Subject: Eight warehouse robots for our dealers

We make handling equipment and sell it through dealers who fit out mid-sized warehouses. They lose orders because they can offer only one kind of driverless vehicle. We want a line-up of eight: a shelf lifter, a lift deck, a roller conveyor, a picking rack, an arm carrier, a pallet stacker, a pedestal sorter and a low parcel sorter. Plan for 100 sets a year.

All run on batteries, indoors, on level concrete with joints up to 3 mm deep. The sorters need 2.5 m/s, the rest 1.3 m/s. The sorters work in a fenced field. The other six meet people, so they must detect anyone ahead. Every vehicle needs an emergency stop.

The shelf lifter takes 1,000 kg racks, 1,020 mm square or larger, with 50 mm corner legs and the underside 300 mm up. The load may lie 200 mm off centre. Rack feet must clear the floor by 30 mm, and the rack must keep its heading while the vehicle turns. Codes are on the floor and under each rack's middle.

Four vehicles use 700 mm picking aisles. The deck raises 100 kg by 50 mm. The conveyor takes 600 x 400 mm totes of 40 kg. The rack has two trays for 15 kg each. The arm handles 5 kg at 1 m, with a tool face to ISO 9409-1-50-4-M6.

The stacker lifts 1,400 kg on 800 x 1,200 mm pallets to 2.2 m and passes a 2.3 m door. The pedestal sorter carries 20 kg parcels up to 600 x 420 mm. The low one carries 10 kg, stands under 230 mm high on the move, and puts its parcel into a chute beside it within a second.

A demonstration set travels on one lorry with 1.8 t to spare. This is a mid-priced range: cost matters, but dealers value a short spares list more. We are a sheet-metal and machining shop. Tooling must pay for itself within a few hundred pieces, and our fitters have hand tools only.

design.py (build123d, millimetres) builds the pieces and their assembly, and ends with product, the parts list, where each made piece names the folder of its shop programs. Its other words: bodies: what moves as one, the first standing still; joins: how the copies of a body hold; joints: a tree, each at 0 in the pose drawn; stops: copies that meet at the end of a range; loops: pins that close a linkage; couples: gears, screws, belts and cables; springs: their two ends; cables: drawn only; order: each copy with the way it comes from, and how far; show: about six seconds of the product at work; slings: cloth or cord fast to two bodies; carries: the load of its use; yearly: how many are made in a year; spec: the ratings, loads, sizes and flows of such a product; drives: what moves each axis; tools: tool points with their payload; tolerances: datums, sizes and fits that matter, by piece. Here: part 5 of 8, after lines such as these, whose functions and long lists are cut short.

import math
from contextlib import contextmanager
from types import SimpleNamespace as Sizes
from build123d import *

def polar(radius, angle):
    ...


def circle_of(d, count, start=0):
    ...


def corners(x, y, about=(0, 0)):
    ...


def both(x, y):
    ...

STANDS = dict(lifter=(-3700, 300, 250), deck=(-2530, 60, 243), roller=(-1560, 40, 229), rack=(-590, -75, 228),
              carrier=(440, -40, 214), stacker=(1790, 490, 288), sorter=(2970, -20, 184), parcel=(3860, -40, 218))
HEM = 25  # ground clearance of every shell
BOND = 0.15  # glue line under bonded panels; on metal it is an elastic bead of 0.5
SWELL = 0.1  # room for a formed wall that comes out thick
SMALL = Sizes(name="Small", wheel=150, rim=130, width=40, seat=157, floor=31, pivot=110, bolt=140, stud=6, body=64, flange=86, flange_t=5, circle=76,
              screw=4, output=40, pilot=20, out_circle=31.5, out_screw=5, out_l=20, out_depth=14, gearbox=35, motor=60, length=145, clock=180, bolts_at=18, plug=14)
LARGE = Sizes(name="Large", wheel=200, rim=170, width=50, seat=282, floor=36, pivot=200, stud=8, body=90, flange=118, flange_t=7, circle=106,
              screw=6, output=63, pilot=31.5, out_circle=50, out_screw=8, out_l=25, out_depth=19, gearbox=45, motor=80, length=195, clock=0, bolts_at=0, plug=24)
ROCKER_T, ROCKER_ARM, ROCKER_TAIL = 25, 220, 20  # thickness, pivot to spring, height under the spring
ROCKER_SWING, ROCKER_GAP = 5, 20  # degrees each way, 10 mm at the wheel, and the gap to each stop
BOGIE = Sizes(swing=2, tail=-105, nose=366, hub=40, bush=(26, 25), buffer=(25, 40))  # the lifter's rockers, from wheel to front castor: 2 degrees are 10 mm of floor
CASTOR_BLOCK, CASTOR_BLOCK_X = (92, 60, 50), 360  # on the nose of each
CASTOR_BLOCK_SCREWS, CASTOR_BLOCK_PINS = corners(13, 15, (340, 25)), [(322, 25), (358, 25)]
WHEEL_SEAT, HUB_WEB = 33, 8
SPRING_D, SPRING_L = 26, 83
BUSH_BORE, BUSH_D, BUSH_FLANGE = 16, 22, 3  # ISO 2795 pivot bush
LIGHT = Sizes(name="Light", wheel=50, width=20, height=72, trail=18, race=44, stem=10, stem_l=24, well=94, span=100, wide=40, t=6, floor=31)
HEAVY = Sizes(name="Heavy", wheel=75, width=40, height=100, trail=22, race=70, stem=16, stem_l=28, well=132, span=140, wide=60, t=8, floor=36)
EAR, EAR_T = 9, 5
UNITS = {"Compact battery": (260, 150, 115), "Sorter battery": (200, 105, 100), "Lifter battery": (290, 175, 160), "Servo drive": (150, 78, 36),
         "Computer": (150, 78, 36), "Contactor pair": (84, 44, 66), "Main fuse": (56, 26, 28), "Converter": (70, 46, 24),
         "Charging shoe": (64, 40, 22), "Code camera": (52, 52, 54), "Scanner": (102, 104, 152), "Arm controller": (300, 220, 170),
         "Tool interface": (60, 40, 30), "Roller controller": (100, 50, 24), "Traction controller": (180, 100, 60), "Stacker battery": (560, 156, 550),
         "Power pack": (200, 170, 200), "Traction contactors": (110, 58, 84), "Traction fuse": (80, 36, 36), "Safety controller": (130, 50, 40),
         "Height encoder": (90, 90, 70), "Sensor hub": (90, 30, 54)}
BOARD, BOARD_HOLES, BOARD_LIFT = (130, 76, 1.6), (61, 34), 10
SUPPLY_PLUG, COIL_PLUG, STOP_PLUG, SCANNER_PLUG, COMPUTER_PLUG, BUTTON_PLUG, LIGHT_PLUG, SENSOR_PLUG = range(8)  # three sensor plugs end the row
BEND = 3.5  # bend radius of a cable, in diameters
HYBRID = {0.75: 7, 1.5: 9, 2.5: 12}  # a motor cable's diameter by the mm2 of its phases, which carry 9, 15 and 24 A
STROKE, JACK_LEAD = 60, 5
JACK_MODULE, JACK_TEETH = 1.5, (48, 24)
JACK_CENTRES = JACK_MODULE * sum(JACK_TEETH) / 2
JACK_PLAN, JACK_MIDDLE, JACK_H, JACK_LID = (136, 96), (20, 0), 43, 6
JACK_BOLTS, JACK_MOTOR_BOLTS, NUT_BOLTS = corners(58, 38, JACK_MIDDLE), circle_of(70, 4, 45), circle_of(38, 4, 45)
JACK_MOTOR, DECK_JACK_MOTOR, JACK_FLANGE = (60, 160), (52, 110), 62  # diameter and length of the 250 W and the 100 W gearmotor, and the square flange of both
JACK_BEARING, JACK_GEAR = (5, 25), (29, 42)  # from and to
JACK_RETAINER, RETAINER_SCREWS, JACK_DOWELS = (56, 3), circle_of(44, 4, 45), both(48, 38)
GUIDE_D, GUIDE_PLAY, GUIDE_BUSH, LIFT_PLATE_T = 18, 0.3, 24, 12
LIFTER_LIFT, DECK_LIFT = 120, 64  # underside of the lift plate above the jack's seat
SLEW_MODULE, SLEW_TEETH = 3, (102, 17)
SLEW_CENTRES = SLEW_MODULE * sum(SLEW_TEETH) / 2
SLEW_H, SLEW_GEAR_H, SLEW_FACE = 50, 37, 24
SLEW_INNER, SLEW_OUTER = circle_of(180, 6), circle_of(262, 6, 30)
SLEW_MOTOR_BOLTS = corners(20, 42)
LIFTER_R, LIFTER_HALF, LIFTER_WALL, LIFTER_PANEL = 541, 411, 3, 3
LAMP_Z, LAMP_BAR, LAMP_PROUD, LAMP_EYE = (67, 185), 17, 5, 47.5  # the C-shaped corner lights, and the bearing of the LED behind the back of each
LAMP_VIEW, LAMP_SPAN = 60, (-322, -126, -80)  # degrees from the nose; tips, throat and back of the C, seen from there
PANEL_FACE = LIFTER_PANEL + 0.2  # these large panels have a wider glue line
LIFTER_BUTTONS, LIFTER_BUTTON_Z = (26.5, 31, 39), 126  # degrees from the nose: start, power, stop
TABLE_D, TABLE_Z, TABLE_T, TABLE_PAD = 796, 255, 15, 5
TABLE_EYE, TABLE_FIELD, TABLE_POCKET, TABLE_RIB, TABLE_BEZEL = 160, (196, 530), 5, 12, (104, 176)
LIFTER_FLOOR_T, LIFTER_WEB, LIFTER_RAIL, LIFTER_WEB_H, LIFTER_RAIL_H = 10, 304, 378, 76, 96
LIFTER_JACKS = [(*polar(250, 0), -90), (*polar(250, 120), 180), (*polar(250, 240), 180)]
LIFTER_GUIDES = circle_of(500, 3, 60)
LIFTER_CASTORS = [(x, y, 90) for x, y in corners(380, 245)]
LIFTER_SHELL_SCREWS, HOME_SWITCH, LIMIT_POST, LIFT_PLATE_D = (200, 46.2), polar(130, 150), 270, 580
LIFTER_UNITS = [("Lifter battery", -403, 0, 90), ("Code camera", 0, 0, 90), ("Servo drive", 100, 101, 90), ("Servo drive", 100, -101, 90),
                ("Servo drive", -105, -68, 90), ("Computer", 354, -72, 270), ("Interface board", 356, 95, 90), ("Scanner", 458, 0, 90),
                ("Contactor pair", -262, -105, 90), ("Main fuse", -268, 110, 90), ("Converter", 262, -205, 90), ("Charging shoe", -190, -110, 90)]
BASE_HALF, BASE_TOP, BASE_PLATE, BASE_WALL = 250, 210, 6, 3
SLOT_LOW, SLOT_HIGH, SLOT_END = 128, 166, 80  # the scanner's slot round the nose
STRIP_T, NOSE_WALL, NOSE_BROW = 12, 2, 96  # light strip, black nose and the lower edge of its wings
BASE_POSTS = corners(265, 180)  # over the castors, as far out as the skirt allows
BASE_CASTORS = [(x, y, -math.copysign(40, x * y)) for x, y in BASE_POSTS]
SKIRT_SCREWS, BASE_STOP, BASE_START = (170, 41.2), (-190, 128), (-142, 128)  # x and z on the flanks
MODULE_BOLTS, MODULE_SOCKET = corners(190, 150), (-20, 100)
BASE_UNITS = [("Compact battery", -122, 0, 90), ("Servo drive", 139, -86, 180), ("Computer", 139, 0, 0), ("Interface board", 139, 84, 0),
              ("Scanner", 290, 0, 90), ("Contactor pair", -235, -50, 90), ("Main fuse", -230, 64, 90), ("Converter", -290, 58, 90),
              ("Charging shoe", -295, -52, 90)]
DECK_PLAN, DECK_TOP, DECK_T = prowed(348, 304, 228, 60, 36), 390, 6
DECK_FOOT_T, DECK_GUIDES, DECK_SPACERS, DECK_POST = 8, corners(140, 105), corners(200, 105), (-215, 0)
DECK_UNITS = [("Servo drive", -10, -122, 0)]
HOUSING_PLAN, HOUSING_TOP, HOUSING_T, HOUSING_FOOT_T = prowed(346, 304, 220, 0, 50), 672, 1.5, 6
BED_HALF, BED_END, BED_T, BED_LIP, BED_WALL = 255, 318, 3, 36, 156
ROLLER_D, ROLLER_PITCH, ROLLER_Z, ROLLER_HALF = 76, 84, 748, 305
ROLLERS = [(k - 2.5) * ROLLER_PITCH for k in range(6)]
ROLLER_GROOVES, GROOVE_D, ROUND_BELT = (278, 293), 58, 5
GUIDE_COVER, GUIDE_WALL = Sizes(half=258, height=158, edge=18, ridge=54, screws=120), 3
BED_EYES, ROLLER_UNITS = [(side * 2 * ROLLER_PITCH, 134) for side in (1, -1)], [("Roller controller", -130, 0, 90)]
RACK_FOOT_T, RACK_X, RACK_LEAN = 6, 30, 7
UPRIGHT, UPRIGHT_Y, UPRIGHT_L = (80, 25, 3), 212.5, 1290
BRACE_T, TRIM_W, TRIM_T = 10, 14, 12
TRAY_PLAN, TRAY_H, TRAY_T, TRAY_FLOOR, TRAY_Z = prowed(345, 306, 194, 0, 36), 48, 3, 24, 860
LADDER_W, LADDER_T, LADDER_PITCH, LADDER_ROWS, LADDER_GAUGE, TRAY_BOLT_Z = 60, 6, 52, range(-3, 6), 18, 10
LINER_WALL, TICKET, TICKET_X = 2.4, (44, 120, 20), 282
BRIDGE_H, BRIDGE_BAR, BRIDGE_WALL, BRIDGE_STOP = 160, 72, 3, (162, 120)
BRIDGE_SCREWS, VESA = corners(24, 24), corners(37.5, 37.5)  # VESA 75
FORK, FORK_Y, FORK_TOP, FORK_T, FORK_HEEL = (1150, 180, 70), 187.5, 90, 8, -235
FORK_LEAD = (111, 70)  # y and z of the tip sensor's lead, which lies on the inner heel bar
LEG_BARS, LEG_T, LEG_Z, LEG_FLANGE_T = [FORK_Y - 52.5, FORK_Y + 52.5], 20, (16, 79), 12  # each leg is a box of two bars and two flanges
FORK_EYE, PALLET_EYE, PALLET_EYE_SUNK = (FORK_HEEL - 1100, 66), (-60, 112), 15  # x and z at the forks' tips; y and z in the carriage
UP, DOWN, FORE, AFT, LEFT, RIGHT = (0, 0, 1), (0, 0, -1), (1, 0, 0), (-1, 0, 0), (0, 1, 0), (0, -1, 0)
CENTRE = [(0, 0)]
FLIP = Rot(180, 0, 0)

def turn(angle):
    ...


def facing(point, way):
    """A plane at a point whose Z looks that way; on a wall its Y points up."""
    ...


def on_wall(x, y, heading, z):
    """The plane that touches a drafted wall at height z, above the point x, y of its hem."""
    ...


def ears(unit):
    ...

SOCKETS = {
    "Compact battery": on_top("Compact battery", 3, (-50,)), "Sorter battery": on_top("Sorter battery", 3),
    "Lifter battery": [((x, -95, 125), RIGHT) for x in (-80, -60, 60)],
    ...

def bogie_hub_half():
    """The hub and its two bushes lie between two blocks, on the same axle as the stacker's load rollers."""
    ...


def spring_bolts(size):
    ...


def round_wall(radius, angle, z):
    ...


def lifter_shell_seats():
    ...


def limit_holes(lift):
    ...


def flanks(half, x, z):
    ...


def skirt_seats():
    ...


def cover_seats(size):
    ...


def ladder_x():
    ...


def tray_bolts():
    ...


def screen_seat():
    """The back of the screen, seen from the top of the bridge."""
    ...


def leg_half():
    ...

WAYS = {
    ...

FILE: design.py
    "lifter drive 1 CAN": [(328, -52, 116), (288, -52, 116), (288, 88, 116), (240, 88, 116), (240, 121, 116), (126, 121, 116)],
    "lifter drive 2 CAN": [(126, 141, 144), (126, 12, 144), (126, 12, 100), (126, -81, 100)],
    "lifter drive 3 CAN": [(126, -61, 100), (-32, -61, 100), (-32, -16, 100), (-79, -16, 100), (-79, -48, 100)],
    "lifter scanner supply": [(328, 117, 104), (380, 117, 102), (380, 30, 102)],
    "lifter scanner data": [(328, -72, 104), (380, -72, 102), (380, -30, 102)],
    "lifter floor camera data": [(328, -92, 128), (196, -92, 128), (196, -92, 76), (196, -44, 76), (-52, -44, 76), (-52, 0, 76)],
    "lifter rack camera data": [(328, -112, 116), (188, -112, 116), (188, -112, 84), (188, 0, 84), (188, 0, 116)],
    "lifter stops 1": [(328, 95, 72), (365, 224, 163), (374, 287, 164), (380, 301, 123)],
    "lifter radio": [(328, -132, 91), (264, -282, 173), (200, -376, 169)],
    "lifter switch 1": [(384, 95, 162), (384, 154, 162), (267, 154, 162)],
    "lifter switch 2": [(384, 117, 156), (296, 117, 156), (267, 154, 222)],
    "lifter buttons 1": [(384, 51, 124), (424, 51, 124), (424, 212, 124)],
    "lifter buttons 2": [(441, 224, 124), (426, 252, 124)],
    "lifter lights 1": [(384, 73, 72), (427, 264, 153), (344, 369, 124)],
    "lifter lights 2": [(338, 375, 124), (338, 307, 174), (338, -306, 175), (338, -375, 124)],
    "lifter lights 3": [(339, -364, 124), (-1, -374, 156), (-339, -364, 124)],
    "lifter lights 4": [(-331, -367, 124), (-293, 11, 124), (-338, 375, 124)],
    "lifter turntable": [(-79, -88, 112), (-52, -35, 136), (-109, 110, 118)],
    "deck power": [(-26, 100, 268), (-76, 100, 268), (-76, -148, 268), (-76, -148, 316), (-10, -148, 316)],
    "deck jack": [(30, -148, 324), (116, -148, 324), (116, -148, 276), (116, 0, 276)],
    "base stops 1": [(139, 112, 96), (139, 236, 96), (-185, 236, 96), (-185, 190, 96), (-185, 190, 125)],
    "base stops 2": [(-195, 152, 126), (-195, 152, 200), (-195, -152, 200), (-195, -152, 126)],
    "deck data": [(-14, 100, 276), (-48, 100, 276), (-48, -184, 276), (10, -184, 276), (10, -184, 308), (10, -148, 308)],
    "base radio": [(199, -26, 104), (199, -116, 104), (125, -116, 104)],
    "base lights 1": [(117, 56, 116), (88, 236, 116), (-114, 236, 116), (-114, 199, 116), (-114, 199, 172)],
    "base lights 2": [(-106, 192, 172), (-80, 192, 172), (-80, -200, 172), (-114, -200, 172)],
    "deck switch 2": [(-30, -148, 308), (-30, -60, 308), (-256, -60, 308), (-256, -60, 348), (-256, 0, 348)],
    "roller power": [(-26, 100, 272), (-130, 100, 272), (-130, 40, 272)],
    "roller data": [(-14, 100, 264), (-14, 20, 264), (-130, 20, 264)],
    "roller motor": [(-130, -20, 680), (-130, 12, 680), (-311, 12, 680), (-311, -42, 680)],
    "deck switch 1": [(-50, -148, 276), (-76, -148, 276), (-76, -172, 276), (-76, -172, 220), (-256, -172, 220), (-256, 0, 220), (-256, 0, 288)],
    "sorter battery plus": [(-92, 20, 180), (-92, -114, 180), (-92, -114, 140), (94, -114, 140)],
    "sorter fused plus": [(74, -114, 132), (74, 72, 132), (132, 72, 132)],
    "sorter battery minus": [(-92, -20, 176), (64, -20, 176), (64, -20, 128), (64, 72, 128)],
    "sorter charge": [(128, -10, 140), (100, 20, 140), (64, 96, 140)],
    "sorter charge minus": [(128, 10, 88), (120, 50, 88), (120, 50, 140), (81, 96, 140)],
    "sorter drive 1 power": [(81, 72, 128), (40, 72, 128), (40, 72, 80), (40, 130, 80), (40, 130, 120), (0, 130, 120)],
    "sorter wheel 1": [(-40, 130, 96), (-80, 130, 96), (-80, 130, 136), (-80, 37, 136), (0, 37, 136)],
    "sorter wheel 2": [(-20, 130, 112), (-20, 4, 112), (40, 4, 112), (40, -37, 112), (40, -37, 152), (0, -37, 152)],
    "sorter converter feed": [(132, 96, 124), (85, 96, 124), (85, -76, 124)],
    "sorter logic supply": [(105, -76, 148), (148, -76, 148), (148, 44, 148), (118, 44, 148)],
    "sorter coils": [(118, 22, 124), (152, 22, 124), (152, 64, 124), (115, 64, 124), (115, 96, 124)],
    "sorter drive 1 CAN": [(10, -78, 124), (-28, -78, 124), (-28, 48, 124), (20, 48, 124), (20, 130, 124)],
    "sorter stop": [(118, 0, 140), (152, 0, 140), (152, 0, 108), (152, 112, 108)],
    "sorter head power": [(98, 72, 124), (98, 40, 124), (98, 40, 184), (-16, 40, 184), (-16, 8, 184), (-16, 8, 664), (-150, 8, 664), (-150, 40, 664)],
    "sorter head data": [(50, -78, 124), (20, -78, 124), (20, -12, 124), (20, -12, 664), (-150, -12, 664), (-150, 20, 664)],
    "sorter drum": [(-150, -40, 660), (-261.5, -40, 660), (-261.5, -188, 660)],
    "sorter camera": [(30, -78, 128), (30, -24, 128), (30, -24, 96), (116, -24, 96), (116, -24, 71), (116, 0, 71)],
    "sorter sensors 1": [(118, -22, 104), (118, 8, 106), (216, 8, 106), (216, -22, 106)],
    "sorter sensors 2": [(244, -14, 106), (244, 14, 106)],
    "sorter lights 1": [(174, 22, 148), (196, 22, 148), (196, 22, 171), (196, -4, 171)],
    "sorter lights 2": [(92, 4, 156), (92, 4, 180), (-88, 4, 180), (-88, 4, 156)],
    "sorter eyes 1": [(-150, -20, 664), (-260, -20, 664), (-260, -20, 640), (-260, -212, 640), (-292, -212, 640), (-292, -212, 734), (-292, -169, 734)],
    "sorter eyes 2": [(-292, -161, 734), (-292, -161, 712), (-292, -4, 712), (-292, -4, 734)],
    "sorter eyes 3": [(-292, 4, 734), (-292, 4, 712), (-292, 161, 712), (-292, 161, 734)],
    "parcel battery plus": [(-92, 20, 170), (94, 20, 170), (94, -56, 170), (94, -56, 126), (94, -114, 126)],
    "parcel fused plus": [(74, -114, 130), (74, 50, 130), (132, 50, 130), (132, 72, 130)],
    "parcel battery minus": [(-92, -20, 176), (-92, 72, 176), (-92, 72, 138), (64, 72, 138)],
    "parcel charge": [(128, -10, 136), (64, 96, 136)],
    "parcel charge minus": [(128, 10, 88), (160, 110, 88), (160, 110, 124), (81, 96, 124)],
    "parcel drive 1 power": [(81, 72, 128), (81, 130, 128), (81, 130, 80), (40, 130, 80), (40, 130, 120), (0, 130, 120)],
    "parcel wheel 1": [(-40, 130, 112), (40, 130, 112), (40, 37, 112), (40, 37, 152), (0, 37, 152)],
    "parcel wheel 2": [(-20, 130, 120), (-20, -37, 120), (40, -37, 120), (40, -37, 160), (0, -37, 160)],
    "parcel converter feed": [(132, 96, 150), (132, -76, 150), (132, -76, 96), (85, -76, 96)],
    "parcel logic supply": [(105, -76, 96), (105, 12, 96), (72, 12, 96), (72, 44, 96), (112, 44, 96)],
    "parcel coils": [(118, 22, 124), (84, 22, 124), (84, 64, 124), (115, 64, 124), (115, 96, 124)],
    "parcel drive 1 CAN": [(10, -78, 112), (10, 8, 112), (-20, 8, 112), (-20, 8, 80), (20, 8, 80), (20, 8, 124), (20, 130, 124)],
    "parcel stop": [(118, 0, 144), (160, 0, 144), (160, 124, 144), (160, 124, 112)],
    "parcel radio": [(90, -78, 116), (90, -102, 116), (200, -102, 116)],
    "parcel camera": [(30, -78, 104), (30, 0, 104), (116, 0, 104), (116, 0, 71)],
    "parcel sensors 1": [(112, -22, 116), (112, -60, 116)],
    "parcel sensors 2": [(248, -52, 116), (248, 26, 116)],
    "parcel lights 1": [(168, 22, 72), (168, 156, 72)],
    "parcel lights 2": [(188, 164, 72), (188, 188, 72), (164, 188, 72), (164, -164, 72)],
    "parcel lights 3": [(192, -156, 72), (192, -156, 140), (-132, -156, 140), (-132, -156, 72)],
    "parcel lights 4": [(-188, -164, 72), (-188, -140, 72), (-164, -140, 72), (-164, 164, 72)],
    "lifter switch 3": [(384, 139, 116), (384, 168, 116), (88, 168, 116), (88, 65, 116), (-113, 65, 116)],
    "sorter computer": [(118, -44, 116), (4, -44, 116), (4, -78, 116), (-30, -78, 116)],
    "sorter battery manager": [(-92, 0, 160), (-10, 0, 160), (-10, 0, 124), (-10, -78, 124)],

    "parcel actuator power": [(98, 72, 152), (98, 52, 152), (-249, 52, 152), (-249, 24, 137)],
    "parcel actuator CAN": [(40, 130, 124), (40, 84, 128), (-20, 84, 136), (-233, 84, 137)],
    "parcel computer": [(118, -44, 124), (-30, -44, 124), (-30, -78, 124)],
    "parcel battery manager": [(-92, 0, 170), (-10, 0, 170), (-10, -44, 170), (-10, -44, 122), (-10, -78, 122)],
    "carrier power": [(70, -60, 500), (-48, -60, 500), (-48, -150, 500), (25, -150, 500), (25, -80, 500)],
    "carrier pendant": [(25, -40, 490), (25, 0, 490)],
    "carrier data": [(-14, 100, 408), (25, -60, 408)],
    "stacker battery plus": [(208, 20, 640), (208, 243, 640), (338, 243, 640)],
    "stacker fused plus": [(338, 187, 445), (338, 96, 445), (301, 96, 540), (301, 255, 540)],
    "stacker battery minus": [(208, -20, 640), (360, -20, 640), (360, 175, 640), (269, 175, 640)],
    "stacker controller power": [(269, 215, 493), (360, 215, 493), (334, -90, 493)],
    "stacker pump": [(334, -110, 498), (468, -110, 498), (468, 66, 598), (468, 137, 598)],
    "stacker left hose": [(398, 137, 630), (398, 285, 630)],
    "stacker right hose": [(428, 137, 630), (428, -285, 630)],
    "stacker charge": [(301, -105, 567), (301, -105, 472), (301, 175, 472)],
    "stacker charge minus": [(267, -95, 567), (267, -95, 428)],
    "stacker drive power": [(301, 215, 479), (277, 156, 475), (324, 80, 431)],
    "stacker steering": [(324, 0, 441), (403, -32, 437), (570, -98, 393)],
    "box supply": [(117, 244, 1335), (117, 130, 1335), (117, 130, 1378)],
    "box logic supply": [(120, 110, 1378), (120, 46, 1378), (120, 46, 1556)],
    "box computer": [(132, 134, 1556), (132, -180, 1556), (132, -180, 1502)],
    "box screen": [(256, -160, 1502), (256, -160, 1440), (256, 0, 1440)],
    "box lidar": [(140, -140, 1502), (140, -140, 1630), (140, -30, 1630), (140, -30, 1710), (126, -108, 1710), (126, -108, 1852), (126, -50, 1849), (141, 0, 1849)],
    "box camera": [(148, -120, 1502), (148, -40, 1502), (148, -40, 1656), (233, -40, 1656), (233, 60, 1656)],
    "box radio": [(140, -100, 1502), (140, -24, 1502), (140, -24, 1738), (140, -104, 1738), (206, -104, 1738)],
    "box stops 1": [(112, 90, 1556), (112, 90, 1383), (210, 92, 1383)],
    "box stops 2": [(200, 212, 1383), (200, 212, 1346), (200, 61, 1346)],
    "box stops 3": [(200, 71, 1346), (200, 71, 1300), (200, -212, 1300), (200, -212, 1383)],
    "stacker box feed": [(269, 255, 624)],
    "stacker controller CAN": [(324, 20, 438), (296, -210, 438), (334, -210, 438)],
    "stacker battery monitor": [(208, 0, 608), (324, 40, 608)],
    "stacker tiller": [(334, -230, 438), (624, -230, 438), (624, -28, 438), (624, -28, 214), (748, 0, 214)],
    "stacker scanner": [(584, 0, 418), (624, 0, 418), (624, 0, 224), (624, -30, 224)],
    "box coils": [(107, 238, 1343), (107, 68, 1343), (107, 68, 1556)],
    "box CAN": [(104, 232, 1335), (125, -60, 1335), (125, -60, 1502)],
    "box buttons 1": [(112, 46, 1500), (112, 46, 1346), (112, -79, 1346)],
    "box buttons 2": [(236, -71, 1346), (236, -37, 1346)],
    "box buttons 3": [(236, -29, 1346), (236, 5, 1346)],
    "box lights 1": [(108, 68, 1500), (108, 228, 1500), (108, 228, 1553), (210, 228, 1553)],
    "box lights 2": [(200, 228, 1553), (200, 228, 1630), (200, -4, 1630)],
    "box lights 3": [(200, 4, 1630), (200, 4, 1553)],
    "stacker coils": [(269, 235, 604), (35, 238, 632)],
    "stacker CAN": [(324, 232, 624), (324, 60, 624)],
    "stacker edge": [(584, 20, 418), (612, 68, 418), (612, 68, 62), (640, 68, 62)],
    "sorter radio": [(90, -78, 112), (90, -104, 112), (-152, -104, 112), (-152, -60, 112)],
    "base start": [(95, 56, 67), (8, 141, 134), (-138, 201, 126)],
    "base module stop": [(-185, -152, 126), (-20, -152, 126), (-20, -152, 172), (-20, 108, 172)],
    "stacker pump minus": [(301, 195, 492), (301, 48, 492), (301, 48, 598), (508, 48, 598), (508, 137, 598)],
    "sorter start": [(174, 44, 148), (174, 76, 148), (-152, 76, 148), (-152, 76, 104)],
    "parcel start": [(174, 44, 138), (174, 144, 138), (-168, 144, 138), (-168, 144, 108), (-168, 88, 108)],
    "stacker carriage": [(46, 130, 600), (46, 130, 670), (560, 40, 670)],
    "stacker controller minus": [(269, 195, 510), (360, 195, 510), (334, -250, 510)],
    "fork right tip": [(-181, 70, 342), (-181, -FORK_LEAD[0], 342), *((x, -FORK_LEAD[0], FORK_LEAD[1]) for x in (-181, -1130)), (-1245, -FORK_Y, FORK_EYE[1])],
    "fork pallet": [(-181, 100, 222), (-164, -60, 222), (-164, -60, 112)],
    "fork left tip": [(-181, 130, 300), (-181, FORK_LEAD[0], 200), *((x, *FORK_LEAD) for x in (-181, -1130)), (-1245, FORK_Y, FORK_EYE[1])],
    "roller eyes 2": [(342, 164, 806), (342, 164, 776), (342, -164, 776), (342, -164, 806)],
    "roller eyes 1": [(-130, 0, 668), (240, 0, 668), (240, 0, 700), (343, 0, 700), (343, 172, 700), (343, 172, 806)],
    "carrier charge": [(-26, 100, 486), (70, 60, 486)],
    "stacker traction W": [(334, -130, 458), (450, -130, 458), (450, -10, 458)],
    "stacker traction V": [(334, -150, 474), (450, -150, 474), (450, 10, 474)],
    "stacker traction U": [(334, -170, 458), (470, -170, 458), (470, 10, 458)],
    "stacker traction brake and encoder": [(334, -190, 441), (470, -190, 441), (470, -10, 441)],
    "box obstacle camera": [(243, 60, 1748), (236, -5, 1720)],
    "box safe outputs": [(116, -232, 1335), (116, -232, 1590), (116, 112, 1590), (116, 112, 1556)],
    "stacker scanner data": [(584, -20, 418), (616, -20, 418), (616, -20, 224), (616, 30, 224)],
    "stacker safety feed": [(301, 235, 476), (332, 108, 476), (584, 108, 476), (584, 40, 476)],
    "stacker stop loop": [(560, -40, 596), (35, -40, 596), (35, -232, 624)],
    "stacker height": [(560, -20, 700), (30, -90, 700), (30, -90, 230), (-35, -90, 230)],
    "stacker sensor data": [(584, -40, 596), (584, -244, 596)],
    "stacker rear scanner data": [(560, 20, 700), (30, 6, 700), (30, 6, 230), (-40, 6, 230), (-40, 30, 102)],
    "stacker rear scanner": [(560, 0, 700), (30, -6, 700), (30, -6, 230), (-40, -6, 230), (-40, -30, 102)],
    "box sensor data": [(129, -244, 1335), (129, -244, 1472), (129, -80, 1472), (129, -80, 1502)],
    "lifter stops 2": [(374, 309, 123), (402, 281, 83), (501, 110, 50), (508, 84, 40)],
    "lifter stops 3": [(400, -84, 40), (400, -160, 76), (44, -160, 76), (44, -160, 40), (-88, -160, 40), (-88, -160, 68), (-504, -160, 68), (-504, -84, 40)],
    "stacker lowering valve": [(377, -240, 389), (436, -113, 479), (536, 106, 632), (554, 145, 634)],
}

PLACES, BODIES, COPIES = {}, {}, {}
JOINS, JOINTS, STOPS, LOOPS, COUPLES, DRIVES, SPRINGS, SLINGS, CABLES, TOOLS, CARRIES, ORDER = ([] for _ in range(12))
STEPS = [ORDER]
HANDS = ((1, "left"), (-1, "right"))
IDLING = "load"  # nothing holds a castor, bogie, roller or sheave: the floor, its track or its chain turns it


def listed(vector):
    return [round(v, 5) for v in vector]


class Bench:
    """Puts pieces together in a frame of its own, on one body, and notes places, joins, joints and steps as it goes."""

    def __init__(self, name, frame, body):
        self.name, self.frame, self.body = name, frame, body
        BODIES.setdefault(body, [])

    def at(self, place):
        return Bench(self.name, self.frame * (place.location if isinstance(place, Plane) else place), self.body)

    def point(self, point=(0, 0, 0)):
        return listed((self.frame * Pos(*point)).position)

    def way(self, way):
        return listed(((self.frame * Pos(*way)).position - self.frame.position).normalized())

    def copy(self, piece):
        PLACES.setdefault(piece, []).append(self.frame)
        name = f"{piece}-{len(PLACES[piece])}"
        BODIES[self.body].append(name)
        COPIES[name] = self
        return name

    def step(self, names, way=UP, travel=250, **more):
        """travel: how far along way, or the straight moves from the place outward."""
        if isinstance(travel, list):
            more = {"path": [listed(Vector(self.point(move)) - self.frame.position) for move in travel]}
        STEPS[-1].append({"put": names, **(more or {"from": self.way(way), "travel": travel})})
        return names

    def put(self, piece, place=Pos(), way=UP, travel=250, **joins):
        """One copy; weld=, glue= or press= name the copies that it is joined to."""
        name = self.at(place).copy(piece)
        self.step([name], way, travel)
        for how, others in joins.items():
            JOINS.extend([name, other, how] for other in ([others] if isinstance(others, str) else others))
        return name

    def screws(self, piece, place, points=CENTRE, travel=None):
        """Screws or standoffs that go in along the -Z of place."""
        seat = self.at(place)
        length = piece.rpartition("x")[2]
        return seat.step([seat.at(Pos(x, y)).copy(piece) for x, y in points], UP, travel or (int(length) + 2 if length.isdigit() else 20))

    @contextmanager
    def aside(self, name, way=UP, travel=250):
        """What is put inside this is built as a group, and goes in as one."""
        STEPS.append([])
        yield
        steps = STEPS.pop()
        STEPS[-1].append({"group": f"{self.name} {name}", "steps": steps})
        self.step([f"@{self.name} {name}"], way, travel)

    def joint(self, name, kind="hinge", at=(0, 0, 0), axis=UP, **more):
        """A new body on this one; gives its bench."""
        name = f"{self.name} {name}"
        JOINTS.append({"name": name, "type": kind, "on": self.body, "moves": name, "at": self.point(at), "axis": self.way(axis), **more})
        return Bench(self.name, self.frame, name)

    def driven(self, by, rated, peak, speed, brake=True):
        DRIVES.append({"joint": self.body, "by": by, "rated": rated, "peak": peak, "speed": speed, "brake": brake})

    def cable(self, name, d, start, end, finish="black rubber", via=None):
        """A cable from one (copy, socket) to another, bent round the corners via, or those that WAYS lists for it."""
        ends = []
        for copy, socket in (start, end):
            point, way = SOCKETS[copy.rpartition("-")[0]][socket]
            ends.append((COPIES[copy].body, COPIES[copy].point(point), COPIES[copy].way(way)))
        line = [Vector(p) for p in (ends[0][1], *map(self.point, WAYS.get(name, []) if via is None else via), ends[1][1])]
        through = [list(ends[0])]
        for k, (a, b, c) in enumerate(zip(line, line[1:], line[2:])):
            body = self.body if self.body in (ends[0][0], ends[1][0]) and 0 < k < len(line) - 3 else ends[2 * k >= len(line) - 2][0]
            for leg, side in ((b - a, -1), (c - b, 1)):
                point = b + leg.normalized() * side * min(BEND * d, leg.length)
                if min((point - Vector(p)).length for p in (through[-1][1], ends[1][1])) > d:
                    through.append([body, listed(point), listed(leg.normalized())])
        CABLES.append({"d": d, "finish": finish, "through": [*through, [*ends[1][:2], [-v for v in ends[1][2]]]]})

    def chain(self, name, d, start, units, finish="grey rubber"):
        """A cable that is looped from unit to unit."""
        for k, unit in enumerate(units, 1):
            self.cable(f"{name} {k}", d, start, (unit, 0), finish)
            start = (unit, 1)


def vehicle(name, run=500):
    """The bench of one vehicle."""
    x, y, heading = STANDS[name]
    frame = Pos(x, y) * turn(heading)
    if not BODIES:
        return Bench(name, frame, name)
    return Bench(name, frame, next(iter(BODIES))).joint("travel", "slide", axis=FORE, range=[0, run], loose=True)


def rate(copy, at, kg):
    """The rated load of a carrier, at a point of the piece."""
    TOOLS.append({"on": copy, "at": COPIES[copy].point(at), "payload_kg": kg})
    CARRIES.append({"on": [copy], "newtons": 10 * kg})


def weld_running_gear(v, floor, size, castor, castors, blocks=(), wall=0):
    """Pivot blocks, castor bridges and the blocks for the shell's screws, on a floor plate."""
    rows = [size.seat + ROCKER_T / 2 + y - FORK_Y for y in LEG_BARS] if size is LARGE else [size.seat - BUSH_FLANGE - 12.5]
    for x, y in (p for row in rows for p in both(size.pivot, row)):
        v.put(f"{size.name} pivot block", Pos(x, y, size.wheel / 2), weld=floor)
    for x, y, angle in castors:
        v.put(f"{castor.name} castor bridge", Pos(x, y) * turn(angle), weld=floor)
    for seat in blocks:
        v.put("Shell block", Pos(seat.offset(-wall).origin) * turn(math.copysign(90, seat.origin.Y)), weld=floor)


def fit_castor(stem, size, k):
    fork = stem.joint(f"castor {k} swivel", holds_by=IDLING)
    wheel = fork.joint(f"castor {k} wheel", at=(-size.trail, 0, size.wheel / 2), axis=LEFT, holds_by=IDLING)
    stem.step([bench.copy(f"{size.name} castor {part}") for bench, part in ((stem, "stem"), (fork, "fork"), (wheel, "wheel"))], DOWN, 130)


def fit_castors(v, size, castors):
    for k, (x, y, _) in enumerate(castors, 1):
        fit_castor(v.at(Pos(x, y)), size, k)
        if size is HEAVY:
            v.put("Castor nut", Pos(x, y, size.height + size.t), travel=30)


def fit_drive(arm, size, kind, side, hand, rated, speed):
    """Gearmotor and wheel in a rocker. Gives the motor's socket."""
    wheel = arm.joint(f"{hand} wheel", at=(0, 0, ROCKER_T), axis=(0, 0, side))
    motor = arm.step([arm.at(turn(size.clock * (side > 0))).copy(f"{kind} wheel motor"), wheel.copy(f"{kind} wheel flange")], DOWN, 50)
    arm.screws(f"Cap screw M{size.screw}x16", Pos(0, 0, -size.flange_t) * FLIP, circle_of(size.circle, 4, size.bolts_at), size.length + 20)
    hub = wheel.put(f"{size.name} wheel hub", Pos(0, 0, WHEEL_SEAT), travel=20)
    wheel.put(f"{size.name} tyre", Pos(0, 0, WHEEL_SEAT), travel=60, glue=hub)
    wheel.screws(f"Cap screw M{size.out_screw}x{size.out_l}", Pos(0, 0, WHEEL_SEAT + HUB_WEB), circle_of(size.out_circle, 4))
    wheel.driven(motor, rated, 2.5 * rated, speed)
    return motor[0], 0


def fit_wheels(v, kind, rated, speed, cap="Spring cap", rise=ROCKER_SWING):
    """Two sprung rockers, each with gearmotor and wheel. Gives the motors' sockets."""
    size, sockets = SMALL, []
    for (side, hand), (x, y) in zip(HANDS, spring_bolts(size)):
        fixed, post = v.at(Plane((0, side * size.seat, size.wheel / 2), FORE, (0, side, 0))), v.at(Pos(x, y, size.floor))
        arm = fixed.joint(f"{hand} rocker", at=(size.pivot, 0, ROCKER_T / 2), axis=(0, 0, side), range=[-ROCKER_SWING, rise])  # in a dip it drops onto the buffer
        low = post.put("Small buffer")
        with fixed.aside(f"{hand} drive", (0, -side, 0)):
            lever = arm.put("Small rocker")
            arm.put("Pivot bush", Pos(size.pivot, 0), DOWN, 40, press=lever)
            sockets.append(fit_drive(arm, size, kind, side, hand, rated, speed))
        fixed.put("Pivot screw", Pos(size.pivot, 0, -BUSH_FLANGE), travel=50)
        seat = post.at(Pos(0, 0, size.wheel / 2 + ROCKER_TAIL / 2 - size.floor))
        spring, high = seat.put(f"{kind} wheel spring"), seat.put(cap)
        post.put("Small spring bolt", press=low)
        SPRINGS.append({"copy": spring, "from": [arm.body, seat.point()], "to": [v.body, seat.point((0, 0, SPRING_L))]})
        STOPS.extend({"joint": arm.body, "at": at, "between": [lever, stop]} for at, stop in ((rise, high), (-ROCKER_SWING, low)))
    return sockets


def fit_bogies(v, web, rated, speed):
    """The lifter's frame stands on its rear castors and on two bogies, which share their load between a driven wheel and a front castor.
    So the driven wheels carry 31 % of any payload: 1.9 kN each with 1000 kg, enough for their peak torque. Gives the motors' sockets."""
    sockets = []
    for k, (side, hand) in enumerate(HANDS, 3):
        fixed = v.at(Plane((0, side * LARGE.seat, LARGE.wheel / 2), FORE, (0, side, 0)))
        pivot, upright = Pos(LARGE.pivot, 0, ROCKER_T / 2), side < 0
        arm = fixed.joint(f"{hand} rocker", at=pivot.position, axis=(0, 0, side), range=[-BOGIE.swing, BOGIE.swing], holds_by=IDLING)
        buffer = v.put("Large buffer", Pos(BOGIE.tail, side * (LARGE.seat + ROCKER_T / 2), LARGE.floor))
        with fixed.aside(f"{hand} bogie", (0, -side, 0)):
            lever = arm.put("Large rocker", Pos() if upright else Pos(0, 0, ROCKER_T) * FLIP)
            hub = arm.put("Bogie hub", pivot, travel=60, press=lever)
            for end in (Pos(), FLIP):
                arm.at(pivot * end).put("Bogie bush", Pos(0, 0, bogie_hub_half()), travel=30, press=hub)
            nose = arm.at(Pos(0, 0 if upright else -CASTOR_BLOCK[2]))
            for x, y in CASTOR_BLOCK_PINS:
                nose.put("Dowel 6x20", Pos(x, y, -9), DOWN, 25, press=lever)
            nose.put("Castor block", way=DOWN, travel=20)
            nose.screws("Cap screw M8x40", Pos(0, 0, ROCKER_T), CASTOR_BLOCK_SCREWS)
            sockets.append(fit_drive(arm, LARGE, "Lifter", side, hand, rated, speed))
        fixed.put("Bogie axle", pivot, travel=160)
        for end in (Pos(), FLIP):
            fixed.screws("Stop screw", pivot * end * Pos(0, 0, leg_half()))
        x, y, _ = LIFTER_CASTORS[0]
        fit_castor(Bench(v.name, v.frame * Pos(x, side * y), arm.body), HEAVY, k)
        STOPS.extend({"joint": arm.body, "at": way * BOGIE.swing, "between": [lever, stop]} for way, stop in ((1, web), (-1, buffer)))
    return sockets


def fit_units(v, layout, z):
    """Screws the electrical units to a plate. Gives each kind's copies."""
    fitted = {}
    for unit, x, y, angle in layout:
        seat = v.at(Pos(x, y, z) * turn(angle))
        if unit == "Interface board":
            seat.screws("Board standoff", Pos(), corners(*BOARD_HOLES))
            copy = seat.put(unit, Pos(0, 0, BOARD_LIFT), travel=30)
            seat.screws("Button screw M3x8", Pos(0, 0, BOARD_LIFT + BOARD[2]), corners(*BOARD_HOLES))
        else:
            copy = seat.put(unit, travel=UNITS[unit][2] + 20)
            seat.screws("Cap screw M5x10", Pos(0, 0, EAR_T), ears(unit))
        fitted.setdefault(unit, []).append(copy)
    return fitted


def fit_button(v, seat, panel, stop=True, then=()):
    """A 22 mm button through a panel, with its nut behind."""
    hole = v.at(seat)
    button = hole.step([hole.copy(piece) for piece in (("Stop button", "Stop button head") if stop else ("Push button",))], UP, 45)[0]
    hole.put("Button nut", Pos(0, 0, -panel), travel=[(0, 0, panel - 42), *then])
    return button


def fit_light(v, seat, wall, shell):
    return v.at(seat.offset(-wall - BOND).location * FLIP).put("Light module", travel=30, glue=shell)


def fit_radio(v, seat, wall, shell):
    return v.at(seat.offset(-wall - BOND).location * FLIP).put("Radio", travel=30, glue=shell)


def fit_side_covers(v, half, pieces, shell):
    for seat, piece in zip(flanks(half, 0, HEM), pieces):
        v.at(seat.offset(BOND)).put(piece, travel=60, glue=shell)


def wire_supply(v, kind, units, battery, radio, d=6, feed=None):
    """The harness that every vehicle has: battery, fuse, contactors, converter, board, computer and servo drives."""
    fuse, contactors, converter, board, computer, shoe = (units[name][0] for name in (
        "Main fuse", "Contactor pair", "Converter", "Interface board", "Computer", "Charging shoe"))
    v.cable(f"{kind} battery plus", d, (battery, 2), (fuse, 1), "red rubber")
    v.cable(f"{kind} fused plus", d, (fuse, 0), (contactors, 4), "red rubber")
    v.cable(f"{kind} battery minus", d, (battery, 0), (contactors, 0))
    v.cable(f"{kind} charge", d, (shoe, 0), (contactors, 5), "red rubber")
    v.cable(f"{kind} charge minus", d, (shoe, 1), (contactors, 6))
    v.cable(f"{kind} converter feed", 4, (contactors, 9), (converter, 0), "red rubber")
    v.cable(f"{kind} logic supply", 4, (converter, 1), (board, SUPPLY_PLUG))
    v.cable(f"{kind} coils", 4, (board, COIL_PLUG), (contactors, 8), "grey rubber")
    v.cable(f"{kind} computer", 4, (board, COMPUTER_PLUG), (computer, 0), "grey rubber")
    v.cable(f"{kind} battery manager", 4, (battery, 1), (computer, 1), "purple rubber")
    v.cable(f"{kind} radio", 3, (computer, 6), (radio, 0))
    bus = (computer, 2)
    for k, drive in enumerate(units["Servo drive"], 1):
        v.cable(f"{kind} drive {k} power", feed or d, (contactors, k), (drive, 2), "red rubber")
        v.cable(f"{kind} drive {k} CAN", 4, bus, (drive, 3), "purple rubber")
        bus = (drive, 4)
    return board, computer, contactors


def fit_jack(v, carrier, name, kind, lift, gearmotor):
    """A screw jack on the bench v, whose nut will lift the body carrier. Gives its motor and shaft."""
    screw, rotor = v.joint(f"{name} screw"), v.joint(f"{name} pinion", at=(JACK_CENTRES, 0, 0))
    top = Pos(JACK_CENTRES, 0, JACK_H + JACK_LID)
    with v.aside(name):
        case = v.put("Jack case")
        outer, _ = v.step([v.copy("Jack bearing outer ring"), screw.copy("Jack bearing inner ring")], UP, 40)
        v.put("Jack retainer", Pos(0, 0, JACK_BEARING[1]), travel=30)
        v.screws("Sunk screw M3x10", Pos(0, 0, JACK_BEARING[1] + JACK_RETAINER[1]), RETAINER_SCREWS, 30)
        for x, y in JACK_DOWELS:
            v.put("Dowel 6x12", Pos(x, y, JACK_H - JACK_LID), travel=15, press=case)
        gear = screw.put("Jack gear", travel=30)
        v.put("Jack lid")
        spindle, nut = v.step([screw.copy(f"{kind} ball screw"), Bench(v.name, v.frame * Pos(0, 0, lift), carrier.body).copy(f"{kind} ball nut")], UP, 60)
        screw.put("Jack lock nut", way=DOWN, travel=20)
        with v.aside(f"{name} motor", travel=120):
            clocked = turn(180 / JACK_TEETH[1])
            motor = v.step([v.at(top).copy(gearmotor), rotor.at(top * clocked).copy(f"{gearmotor} shaft")])
            pinion = rotor.put("Jack pinion", Pos(JACK_CENTRES, 0) * clocked, DOWN, 30, glue=motor[1])  # keyed, with retaining compound
        v.screws("Button screw M4x10", top * Pos(0, 0, 5), JACK_MOTOR_BOLTS, JACK_MOTOR[1] + 10)
    v.screws("Cap screw M6x55", Pos(0, 0, JACK_H + JACK_LID), JACK_BOLTS)
    JOINS.append([outer, case, "press"])
    COUPLES.append({"follows": screw.body, "drive": carrier.body, "ratio": -360 / JACK_LEAD, "between": [spindle, nut], "unit": True})
    COUPLES.append({"follows": rotor.body, "drive": screw.body, "ratio": -JACK_TEETH[0] / JACK_TEETH[1], "between": [pinion, gear]})
    return motor


def fit_slewing_drive(v, table):
    """Ring, gear and motor on the plate whose face is v's z = 0; the gear turns with the body table. Gives motor and shaft."""
    rotor = v.joint("slewing pinion", at=(-SLEW_CENTRES, 0, 0))
    v.step([v.copy("Slewing ring inner"), table.copy("Slewing ring outer")])
    v.screws("Cap screw M8x25", Pos(0, 0, -LIFT_PLATE_T) * FLIP, SLEW_INNER)
    gear = table.put("Ring gear", travel=50)
    seat, axle = Pos(-SLEW_CENTRES, 0, -LIFT_PLATE_T) * turn(90), Pos(-SLEW_CENTRES, 0) * turn(180)
    with v.aside("slewing motor", DOWN, 100):
        motor = v.step([v.at(seat).copy("Slewing motor"), rotor.at(axle).copy("Slewing motor shaft")])
        pinion = rotor.put("Slewing pinion", axle, travel=40, glue=motor[1])  # keyed, with retaining compound
    v.screws("Cap screw M6x16", seat * Pos(0, 0, -8) * FLIP, SLEW_MOTOR_BOLTS, 90)
    COUPLES.append({"follows": rotor.body, "drive": table.body, "ratio": -SLEW_TEETH[0] / SLEW_TEETH[1], "between": [pinion, gear]})
    return motor


def build_lifter():
    v = vehicle("lifter")
    floor, z = v.put("Lifter floor"), LARGE.floor
    rear_castors = [place for place in LIFTER_CASTORS if place[0] < 0]
    weld_running_gear(v, floor, LARGE, HEAVY, rear_castors, lifter_shell_seats(), LIFTER_WALL)
    webs = [v.put("Lifter web", facing((x, 0, z), FORE), weld=floor) for x in (LIFTER_WEB, -LIFTER_WEB)]
    for y in (LIFTER_RAIL, -LIFTER_RAIL):
        v.put("Lifter rail", facing((0, y, z), LEFT), weld=[floor, *webs])
    post = facing((*polar(LIMIT_POST, 30), z), (*polar(1, 210), 0))
    v.put("Limit switch post", post, weld=floor)
    fit_castors(v, HEAVY, rear_castors)
    wheels = fit_bogies(v, webs[0], 34, 1150)
    units = fit_units(v, LIFTER_UNITS, z)
    lift = v.joint("lift", "slide", at=(*LIFTER_GUIDES[0], z + LIFTER_LIFT), range=[0, STROKE])
    jacks = [fit_jack(v.at(Pos(x, y, z) * turn(angle)), lift, f"jack {k}", "Lifter", LIFTER_LIFT, "Jack motor") for k, (x, y, angle) in enumerate(LIFTER_JACKS, 1)]
    # The three jacks run in step, but don't share evenly: a rack whose weight lies 200 off centre puts 9 of the 10.5 kN on one of them.
    # So each gives 13 kN after its losses, and its brake holds the whole load; the controller limits their sum to the rating.
    lift.driven(jacks[0], 15000, 30000, 15)
    v.screws("Lifter guide post", Pos(0, 0, z), LIFTER_GUIDES, 250)
    v.screws("Cap screw M8x25", Pos(0, 0, z - LIFTER_FLOOR_T) * FLIP, LIFTER_GUIDES)
    limits = v.screws("Proximity switch", post.offset(16), limit_holes(LIFTER_LIFT), 45)
    v.screws("Switch nut", post.offset(3), limit_holes(LIFTER_LIFT))
    under = lift.at(Pos(0, 0, z + LIFTER_LIFT))
    over = under.at(Pos(0, 0, LIFT_PLATE_T))
    table = over.joint("turntable")
    with v.aside("lift plate", travel=190):
        plate = under.put("Lifter lift plate")
        for x, y in LIFTER_GUIDES:
            over.put("Guide bush", Pos(x, y), travel=20, press=plate)
        slewing = fit_slewing_drive(over, table)
        home = over.put("Proximity switch", Pos(*HOME_SWITCH, 2), DOWN, 20)
        under.put("Switch nut", Pos(*HOME_SWITCH) * FLIP, DOWN, 40)
        rack_camera = fit_units(under.at(FLIP), [("Code camera", 0, 0, 270)], 0)["Code camera"][0]
    for x, y, angle in LIFTER_JACKS:
        over.screws("Cap screw M5x20", Pos(x, y), NUT_BOLTS, 110)
    v.screws("Stop screw", Pos(0, 0, z + LIFTER_LIFT + LIFT_PLATE_T + STROKE + 4), LIFTER_GUIDES)
    table.driven(slewing, 135, 400, 90)

    with v.aside("shell", travel=260):
        shell = v.put("Lifter shell")
        lights, bumpers = [], []
        fit_side_covers(v, LIFTER_HALF, ["Lifter side cover"] * 2, shell)
        for end, piece in ((Pos(), "Lifter front panel"), (turn(180), "Lifter rear panel")):
            nose = v.at(end)
            panel = nose.put(piece, way=FORE, travel=300, glue=shell)
            bumpers.append(nose.put("Lifter bumper", way=FORE, glue=shell))
            for side, hand in HANDS:
                nose.at(turn(side * LAMP_VIEW)).put(f"Corner light {hand}", way=FORE, glue=panel)
                lights.append(fit_light(nose, round_wall(LIFTER_R, side * LAMP_EYE, LIFTER_BUTTON_Z), LIFTER_WALL, shell))
        seats = [round_wall(LIFTER_R, angle, LIFTER_BUTTON_Z).offset(PANEL_FACE) for angle in LIFTER_BUTTONS]
        start, power, stop = (fit_button(v, seat, LIFTER_WALL + PANEL_FACE + 0.2, seat is seats[2]) for seat in seats)
        radio = fit_radio(v, on_wall(200, -LIFTER_HALF, -90, 170), LIFTER_WALL, shell)
    for seat in lifter_shell_seats():
        v.screws("Button screw M5x12", seat)
    top = table.at(Pos(0, 0, SLEW_H + SLEW_GEAR_H))
    disc = top.put("Turntable")
    top.screws("Cap screw M8x60", Pos(0, 0, TABLE_T - TABLE_POCKET), SLEW_OUTER)
    for k in range(12):
        top.put("Turntable pad", Pos(0, 0, TABLE_T) * turn(30 * k), glue=disc)
    top.put("Turntable bezel", Pos(0, 0, TABLE_T), glue=disc)
    rate(disc, (0, 0, TABLE_T), 1000)

    board, computer, _ = wire_supply(v, "lifter", units, units["Lifter battery"][0], radio, 7, feed=9)
    drives = units["Servo drive"]
    for name, drive, socket, motor, phases in (
            ("left wheel", 0, 1, wheels[0], 2.5), ("front jack", 0, 0, (jacks[0][0], 0), 0.75), ("right wheel", 1, 0, wheels[1], 2.5),
            ("left jack", 1, 1, (jacks[1][0], 0), 0.75), ("right jack", 2, 0, (jacks[2][0], 0), 0.75), ("turntable", 2, 1, (slewing[0], 0), 1.5)):
        v.cable(f"lifter {name}", HYBRID[phases], (drives[drive], socket), motor, "orange rubber")
    v.cable("lifter scanner supply", 4, (board, SCANNER_PLUG), (units["Scanner"][0], 1), "yellow rubber")
    for k, (name, unit) in enumerate((("scanner", units["Scanner"][0]), ("floor camera", units["Code camera"][0]), ("rack camera", rack_camera))):
        v.cable(f"lifter {name} data", 4, (computer, 3 + k), (unit, 0), "green rubber")
    for k, switch in enumerate((*limits, home)):
        v.cable(f"lifter switch {k + 1}", 4, (board, SENSOR_PLUG + k), (switch, 0), "grey rubber")
    v.chain("lifter stops", 4, (board, STOP_PLUG), [stop, *bumpers], "yellow rubber")
    v.chain("lifter buttons", 4, (board, BUTTON_PLUG), [start, power])
    v.chain("lifter lights", 4, (board, LIGHT_PLUG), lights)


def build_compact_base(name, **springing):
    """The base under the deck, roller, rack and arm modules. Gives its bench and its module socket."""
    v = vehicle(name)
    floor = v.put("Compact floor")
    weld_running_gear(v, floor, SMALL, LIGHT, BASE_CASTORS, skirt_seats(), BASE_WALL)
    fit_castors(v, LIGHT, BASE_CASTORS)
    v.screws("Compact post", Pos(), BASE_POSTS)
    motors = fit_wheels(v, "Compact", 9, 1200, **springing)
    units = fit_units(v, BASE_UNITS, SMALL.floor)
    with v.aside("skirt"):
        skirt = v.put("Compact skirt")
        v.put("Hem strip", glue=skirt)
        v.put("Tail cover", way=DOWN, glue=skirt)
        fit_side_covers(v, BASE_HALF, ["Left flank cover", "Right flank cover"], skirt)
        stops = [fit_button(v, seat, BASE_WALL) for seat in flanks(BASE_HALF, *BASE_STOP)]
        start = fit_button(v, flanks(BASE_HALF, *BASE_START)[0], BASE_WALL, stop=False)
        v.put("Compact nose", glue=skirt)
        radio = fit_radio(v, on_wall(125, -BASE_HALF, -90, 105), BASE_WALL, skirt)
    for seat in skirt_seats():
        v.screws("Button screw M5x12", seat)
    with v.aside("band", travel=60):
        band = v.put("Compact band", Pos(0, 0, -SWELL))
        lights = []
        for hand in (Pos(), FLIP):
            half = v.at(Pos(0, 0, SLOT_HIGH + SWELL + STRIP_T / 2) * hand)
            strip = half.put("Light strip", way=LEFT, travel=40, glue=band)
            lights.append(half.put("Light module", facing((-110, BASE_HALF - 22, 0), RIGHT), RIGHT, 20, glue=strip))
        v.put("Compact top plate", glue=band)
    v.screws("Sunk screw M8x20", Pos(0, 0, BASE_TOP), BASE_POSTS)
    socket = v.put("Module socket", Pos(*MODULE_SOCKET, BASE_TOP))

    board, computer, contactors = wire_supply(v, "base", units, units["Compact battery"][0], radio)
    for k, motor in enumerate(motors):
        v.cable(f"base wheel {k + 1}", 6, (units["Servo drive"][0], k), motor, "orange rubber")
    v.cable("base scanner supply", 4, (board, SCANNER_PLUG), (units["Scanner"][0], 1), "yellow rubber")
    v.cable("base scanner data", 4, (computer, 3), (units["Scanner"][0], 0), "green rubber")
    v.chain("base stops", 4, (board, STOP_PLUG), stops, "yellow rubber")
    v.cable("base module stop", 4, (stops[1], 1), (socket, 6), "yellow rubber")  # the plug of a module without a stop button closes the loop
    v.cable("base start", 4, (board, BUTTON_PLUG), (start, 0), "grey rubber")
    v.chain("base lights", 4, (board, LIGHT_PLUG), lights)
    v.cable("base module power", 6, (contactors, 2), (socket, 0), "red rubber")
    v.cable("base module data", 4, (computer, 4), (socket, 1), "green rubber")
    return v, socket

def build_deck():
    v, socket = build_compact_base("deck")
    top = v.at(Pos(0, 0, BASE_TOP + DECK_FOOT_T))
    lift = top.joint("lift", "slide", at=(*DECK_GUIDES[0], DECK_LIFT), range=[0, STROKE])
    over, post = lift.at(Pos(0, 0, DECK_LIFT + LIFT_PLATE_T)), facing((*DECK_POST, 0), FORE)
    with v.aside("lift"):
        foot = v.put("Deck foot", Pos(0, 0, BASE_TOP))
        top.put("Deck switch post", post, weld=foot)
        drive = fit_units(top, DECK_UNITS, 0)["Servo drive"][0]
        motor = fit_jack(top, lift, "jack", "Deck", DECK_LIFT, "Deck jack motor")
        top.screws("Deck guide post", Pos(), DECK_GUIDES, 200)
        top.screws("Sunk screw M8x20", Pos(0, 0, -DECK_FOOT_T) * FLIP, DECK_GUIDES)
        limits = top.screws("Proximity switch", post.offset(17), limit_holes(DECK_LIFT), 45)  # set 1 mm off: they see aluminium at a third of their range
        top.screws("Switch nut", post.offset(3), limit_holes(DECK_LIFT))
        with v.aside("lift plate", travel=160):
            plate = lift.put("Deck lift plate", Pos(0, 0, DECK_LIFT))
            over.screws("Deck spacer", Pos(), DECK_SPACERS)
            over.screws("Cap screw M8x25", Pos(0, 0, -LIFT_PLATE_T) * FLIP, DECK_SPACERS)
        for x, y in DECK_GUIDES:  # each bush is slid down its post and bonded there, as in a die set, so that it cures in line with it
            over.put("Deck guide bush", Pos(x, y), travel=140, glue=plate)
        over.screws("Cap screw M5x20", Pos(), NUT_BOLTS, 110)
        top.screws("Stop screw", Pos(0, 0, DECK_LIFT + LIFT_PLATE_T + STROKE + 4), DECK_GUIDES)
    top.screws("Cap screw M6x16", Pos(), MODULE_BOLTS)
    bellows = v.put("Bellows", Pos(0, 0, BASE_TOP), glue=f"Compact top plate-{len(PLACES['Compact top plate'])}")
    deck = over.put("Deck plate", Pos(0, 0, DECK_TOP - over.point()[2]))
    COPIES[deck].screws("Sunk screw M8x20", Pos(), DECK_SPACERS)
    lift.driven(motor, 5000, 10000, 15)
    JOINS.append([bellows, deck, "glue"])  # both flanges hang on stuck-on hook-and-loop tape and peel off for service
    SLINGS.append([bellows, v.body, lift.body])
    rate(deck, (0, 0, 0), 100)
    v.cable("deck power", 6, (socket, 2), (drive, 2), "red rubber")
    v.cable("deck data", 4, (socket, 3), (drive, 3), "purple rubber")
    v.cable("deck jack", 6, (drive, 4), (motor[0], 0), "orange rubber")
    for k, switch in enumerate(limits):
        v.cable(f"deck switch {k + 1}", 4, (drive, k), (switch, 0), "grey rubber")


def cover_ends(v, x, z, size):
    """The benches of the two covers whose walls stand at x and -x, with their lower edge at z."""
    return [v.at(turn(angle) * facing((x + 0.2, 0, z + size.height / 2), FORE).location) for angle in (0, 180)]


def weld_cover_blocks(ends, size, wall, piece="Shell block"):
    for end in ends:
        for seat in cover_seats(size):
            end.put(piece, Pos(seat.offset(-GUIDE_WALL).origin) * turn(90), travel=30, weld=wall)


def fit_cover(end, piece, size):
    end.put(piece, travel=60)
    for seat in cover_seats(size):
        end.screws("Button screw M5x12", seat.offset(SWELL))


def build_roller():
    v, socket = build_compact_base("roller")
    ends = cover_ends(v, BED_END + BED_T, HOUSING_TOP + 0.5, GUIDE_COVER)
    with v.aside("housing"):
        foot = v.put("Housing foot", Pos(0, 0, BASE_TOP))
        walls = [v.at(turn(angle)).put("Housing wall", way=LEFT, weld=foot) for angle in (0, 180)]
        bed = v.put("Roller bed", Pos(0, 0, HOUSING_TOP), weld=walls)
        weld_cover_blocks(ends, GUIDE_COVER, bed)
        controller = fit_units(v, ROLLER_UNITS, BASE_TOP + HOUSING_FOOT_T)["Roller controller"][0]
    v.screws("Cap screw M6x16", Pos(0, 0, BASE_TOP + HOUSING_FOOT_T), MODULE_BOLTS)
    axles = [v.at(facing((0, y, ROLLER_Z), FORE)) for y in ROLLERS]
    rollers = [axle.joint("conveyor" if k == 2 else f"idler {k + 1}") for k, axle in enumerate(axles)]
    with v.aside("rollers"):
        pairs = [axle.step([axle.copy(f"{kind} axle"), roller.copy(f"{kind} tube")], LEFT)
                 for axle, roller in zip(axles, rollers) for kind in ["Motor roller" if roller is rollers[2] else "Roller"]]
        for k in range(len(ROLLERS) - 1):
            belt = v.step([axles[k].at(Pos(ROLLER_PITCH / 2, 0, ROLLER_GROOVES[k % 2])).copy("Round belt")], in_place="wound")[0]  # stretched over the rollers' ends
            driver, follower = (k + 1, k) if k < 2 else (k, k + 1)
            COUPLES.append({"follows": rollers[follower].body, "drive": rollers[driver].body, "between": [pairs[follower][1], pairs[driver][1]], "belt": belt})
    rollers[2].driven(pairs[2], 3, 7, 600, brake=False)
    eyes = [v.put("Range sensor", facing((BED_END, y, HOUSING_TOP + z), AFT), AFT, 20, glue=bed) for y, z in BED_EYES]
    for end in ends:
        end.screws("Button screw M8x16", Pos(0, ROLLER_Z - end.point()[2], -0.2), [(y, 0) for y in ROLLERS])
        fit_cover(end, "Guide cover", GUIDE_COVER)
    CARRIES.append({"on": [tube for _, tube in pairs], "newtons": 500})
    v.cable("roller power", 6, (socket, 2), (controller, 4), "red rubber")
    v.cable("roller data", 4, (socket, 3), (controller, 3), "purple rubber")
    v.cable("roller motor", 4, (controller, 1), (pairs[2][0], 0), "orange rubber")
    v.chain("roller eyes", 4, (controller, 2), eyes)


def weld_tray(v, z):
    plate = v.put("Tray plate", Pos(0, 0, z + TRAY_FLOOR))
    return plate, [v.at(Pos(0, 0, z + TRAY_H / 2) * hand).put("Tray band", way=LEFT, weld=plate) for hand in (Pos(), FLIP)]


def line_tray(plate):
    """The liner drops in between the bands. It is taken out by its rim to be washed, and to reach the module's bolts."""
    liner = COPIES[plate].put("Tray liner", Pos(0, 0, TRAY_T + TRAY_H - TRAY_FLOOR + SWELL) * FLIP, travel=40, rests=plate)
    COPIES[plate].put("Ticket plate", Pos(0, 0, TRAY_T + LINER_WALL + SWELL + BOND), travel=40, glue=liner)
    CARRIES.append({"on": [liner], "newtons": 200})


def build_rack():
    v, socket = build_compact_base("rack")
    z, inner = BASE_TOP + RACK_FOOT_T, UPRIGHT_Y - UPRIGHT[1] / 2
    leaning = Pos(RACK_X, 0, z) * Rot(0, -RACK_LEAN, 0)
    with v.aside("frame"):
        lower, bands = weld_tray(v, z)
        foot = v.put("Rack foot", Pos(0, 0, BASE_TOP), DOWN, weld=bands)
        uprights = []
        for side in (1, -1):
            uprights.append(v.put("Rack upright", leaning * Pos(0, side * UPRIGHT_Y), weld=foot))
            flank = Plane.XZ.offset(-side * (UPRIGHT_Y + (UPRIGHT[1] - BRACE_T) / 2))
            brace = v.put("Rack brace", Pos(0, 0, z) * flank.location, (0, side, 0), weld=[foot, uprights[-1]])
            v.put("Brace trim", Pos(0, 0, z) * flank.location, (0, side, 0), glue=brace)
            v.put("Ladder rail", Pos(ladder_x(), side * (inner - LADDER_T / 2), TRAY_Z + TRAY_BOLT_Z) * Plane.XZ.location, FORE, weld=uprights[-1])
    v.screws("Cap screw M6x16", Pos(0, 0, z), MODULE_BOLTS, 60)
    for side, upright, band in zip((1, -1), uprights, bands):
        v.put("Cable grommet", facing((ladder_x(), side * TRAY_PLAN[1][1], z + TRAY_FLOOR / 2), (0, side, 0)), travel=[(0, side * 8, 0), (-400, 0, 0)], press=band)
        COPIES[upright].put("Cable grommet", facing((-UPRIGHT[0] / 2, 0, 20), AFT), AFT, 10, press=upright)
    line_tray(lower)
    with v.aside("upper tray", FORE, 700):
        line_tray(weld_tray(v, TRAY_Z)[0])
    for side in (1, -1):
        v.screws("Button screw M5x8", facing((0, side * (inner - LADDER_T - TRAY_T), TRAY_Z), (0, -side, 0)), [(side * x, y) for x, y in tray_bolts()], [(0, 0, 20), (0, -60, 0), (500, 0, 0)])
    head = leaning * Pos(0, 0, UPRIGHT_L)
    bridge, stops = v.at(head), []
    for angle, upright in zip((0, 180), uprights):
        with bridge.aside(f"bridge half {len(stops) + 1}", travel=200):
            half = bridge.put("Bridge half", turn(angle))
            stops.append(fit_button(bridge.at(turn(angle)), facing((UPRIGHT[0] / 2 + 1, *BRIDGE_STOP), FORE), BRIDGE_WALL, then=[(-200, 0, 0)]))
        JOINS.append([half, upright, "glue"])
    top = bridge.at(Pos(0, 0, BRIDGE_H))
    with top.aside("screen"):
        top.put("Screen bracket")
        back = top.at(screen_seat())
        screen, glass = back.step([back.copy("Touch screen"), back.copy("Touch screen glass")], UP, 30)
        JOINS.append([glass, screen, "glue"])
        back.screws("Button screw M4x10", Pos(0, 0, -3) * FLIP, VESA)
    top.screws("Forming screw", Pos(0, 0, 3), BRIDGE_SCREWS)

    def riser(side):
        x, level = ladder_x(), z + TRAY_FLOOR / 2
        return [(MODULE_SOCKET[0], MODULE_SOCKET[1] + side * 32, level), (x, side * 172, level), (x, side * UPRIGHT_Y, level + 2),
                *((leaning * Pos(-20 * side, side * UPRIGHT_Y, height)).position for height in (20, UPRIGHT_L + BRIDGE_H - BRIDGE_BAR + 20))]

    def inside(*points):
        return [(head * Pos(point)).position for point in points]

    y, height = BRIDGE_STOP
    v.cable("rack stop", 4, (socket, 4), (stops[0], 1), "yellow rubber", riser(1) + inside((-20, y + 5, height)))
    v.cable("rack second stop", 4, (stops[0], 0), (stops[1], 0), "yellow rubber", inside((-20, y - 5, height), (-20, 40, height), (20, -40, height), (20, 5 - y, height)))
    plug = (Pos(0, 0, BRIDGE_H) * screen_seat().location * Pos(0, -68, -85)).position
    v.cable("rack screen", 4, (socket, 5), (screen, 0), via=riser(-1) + inside((20, -60, height - 14), (0, 0, height - 14), plug))
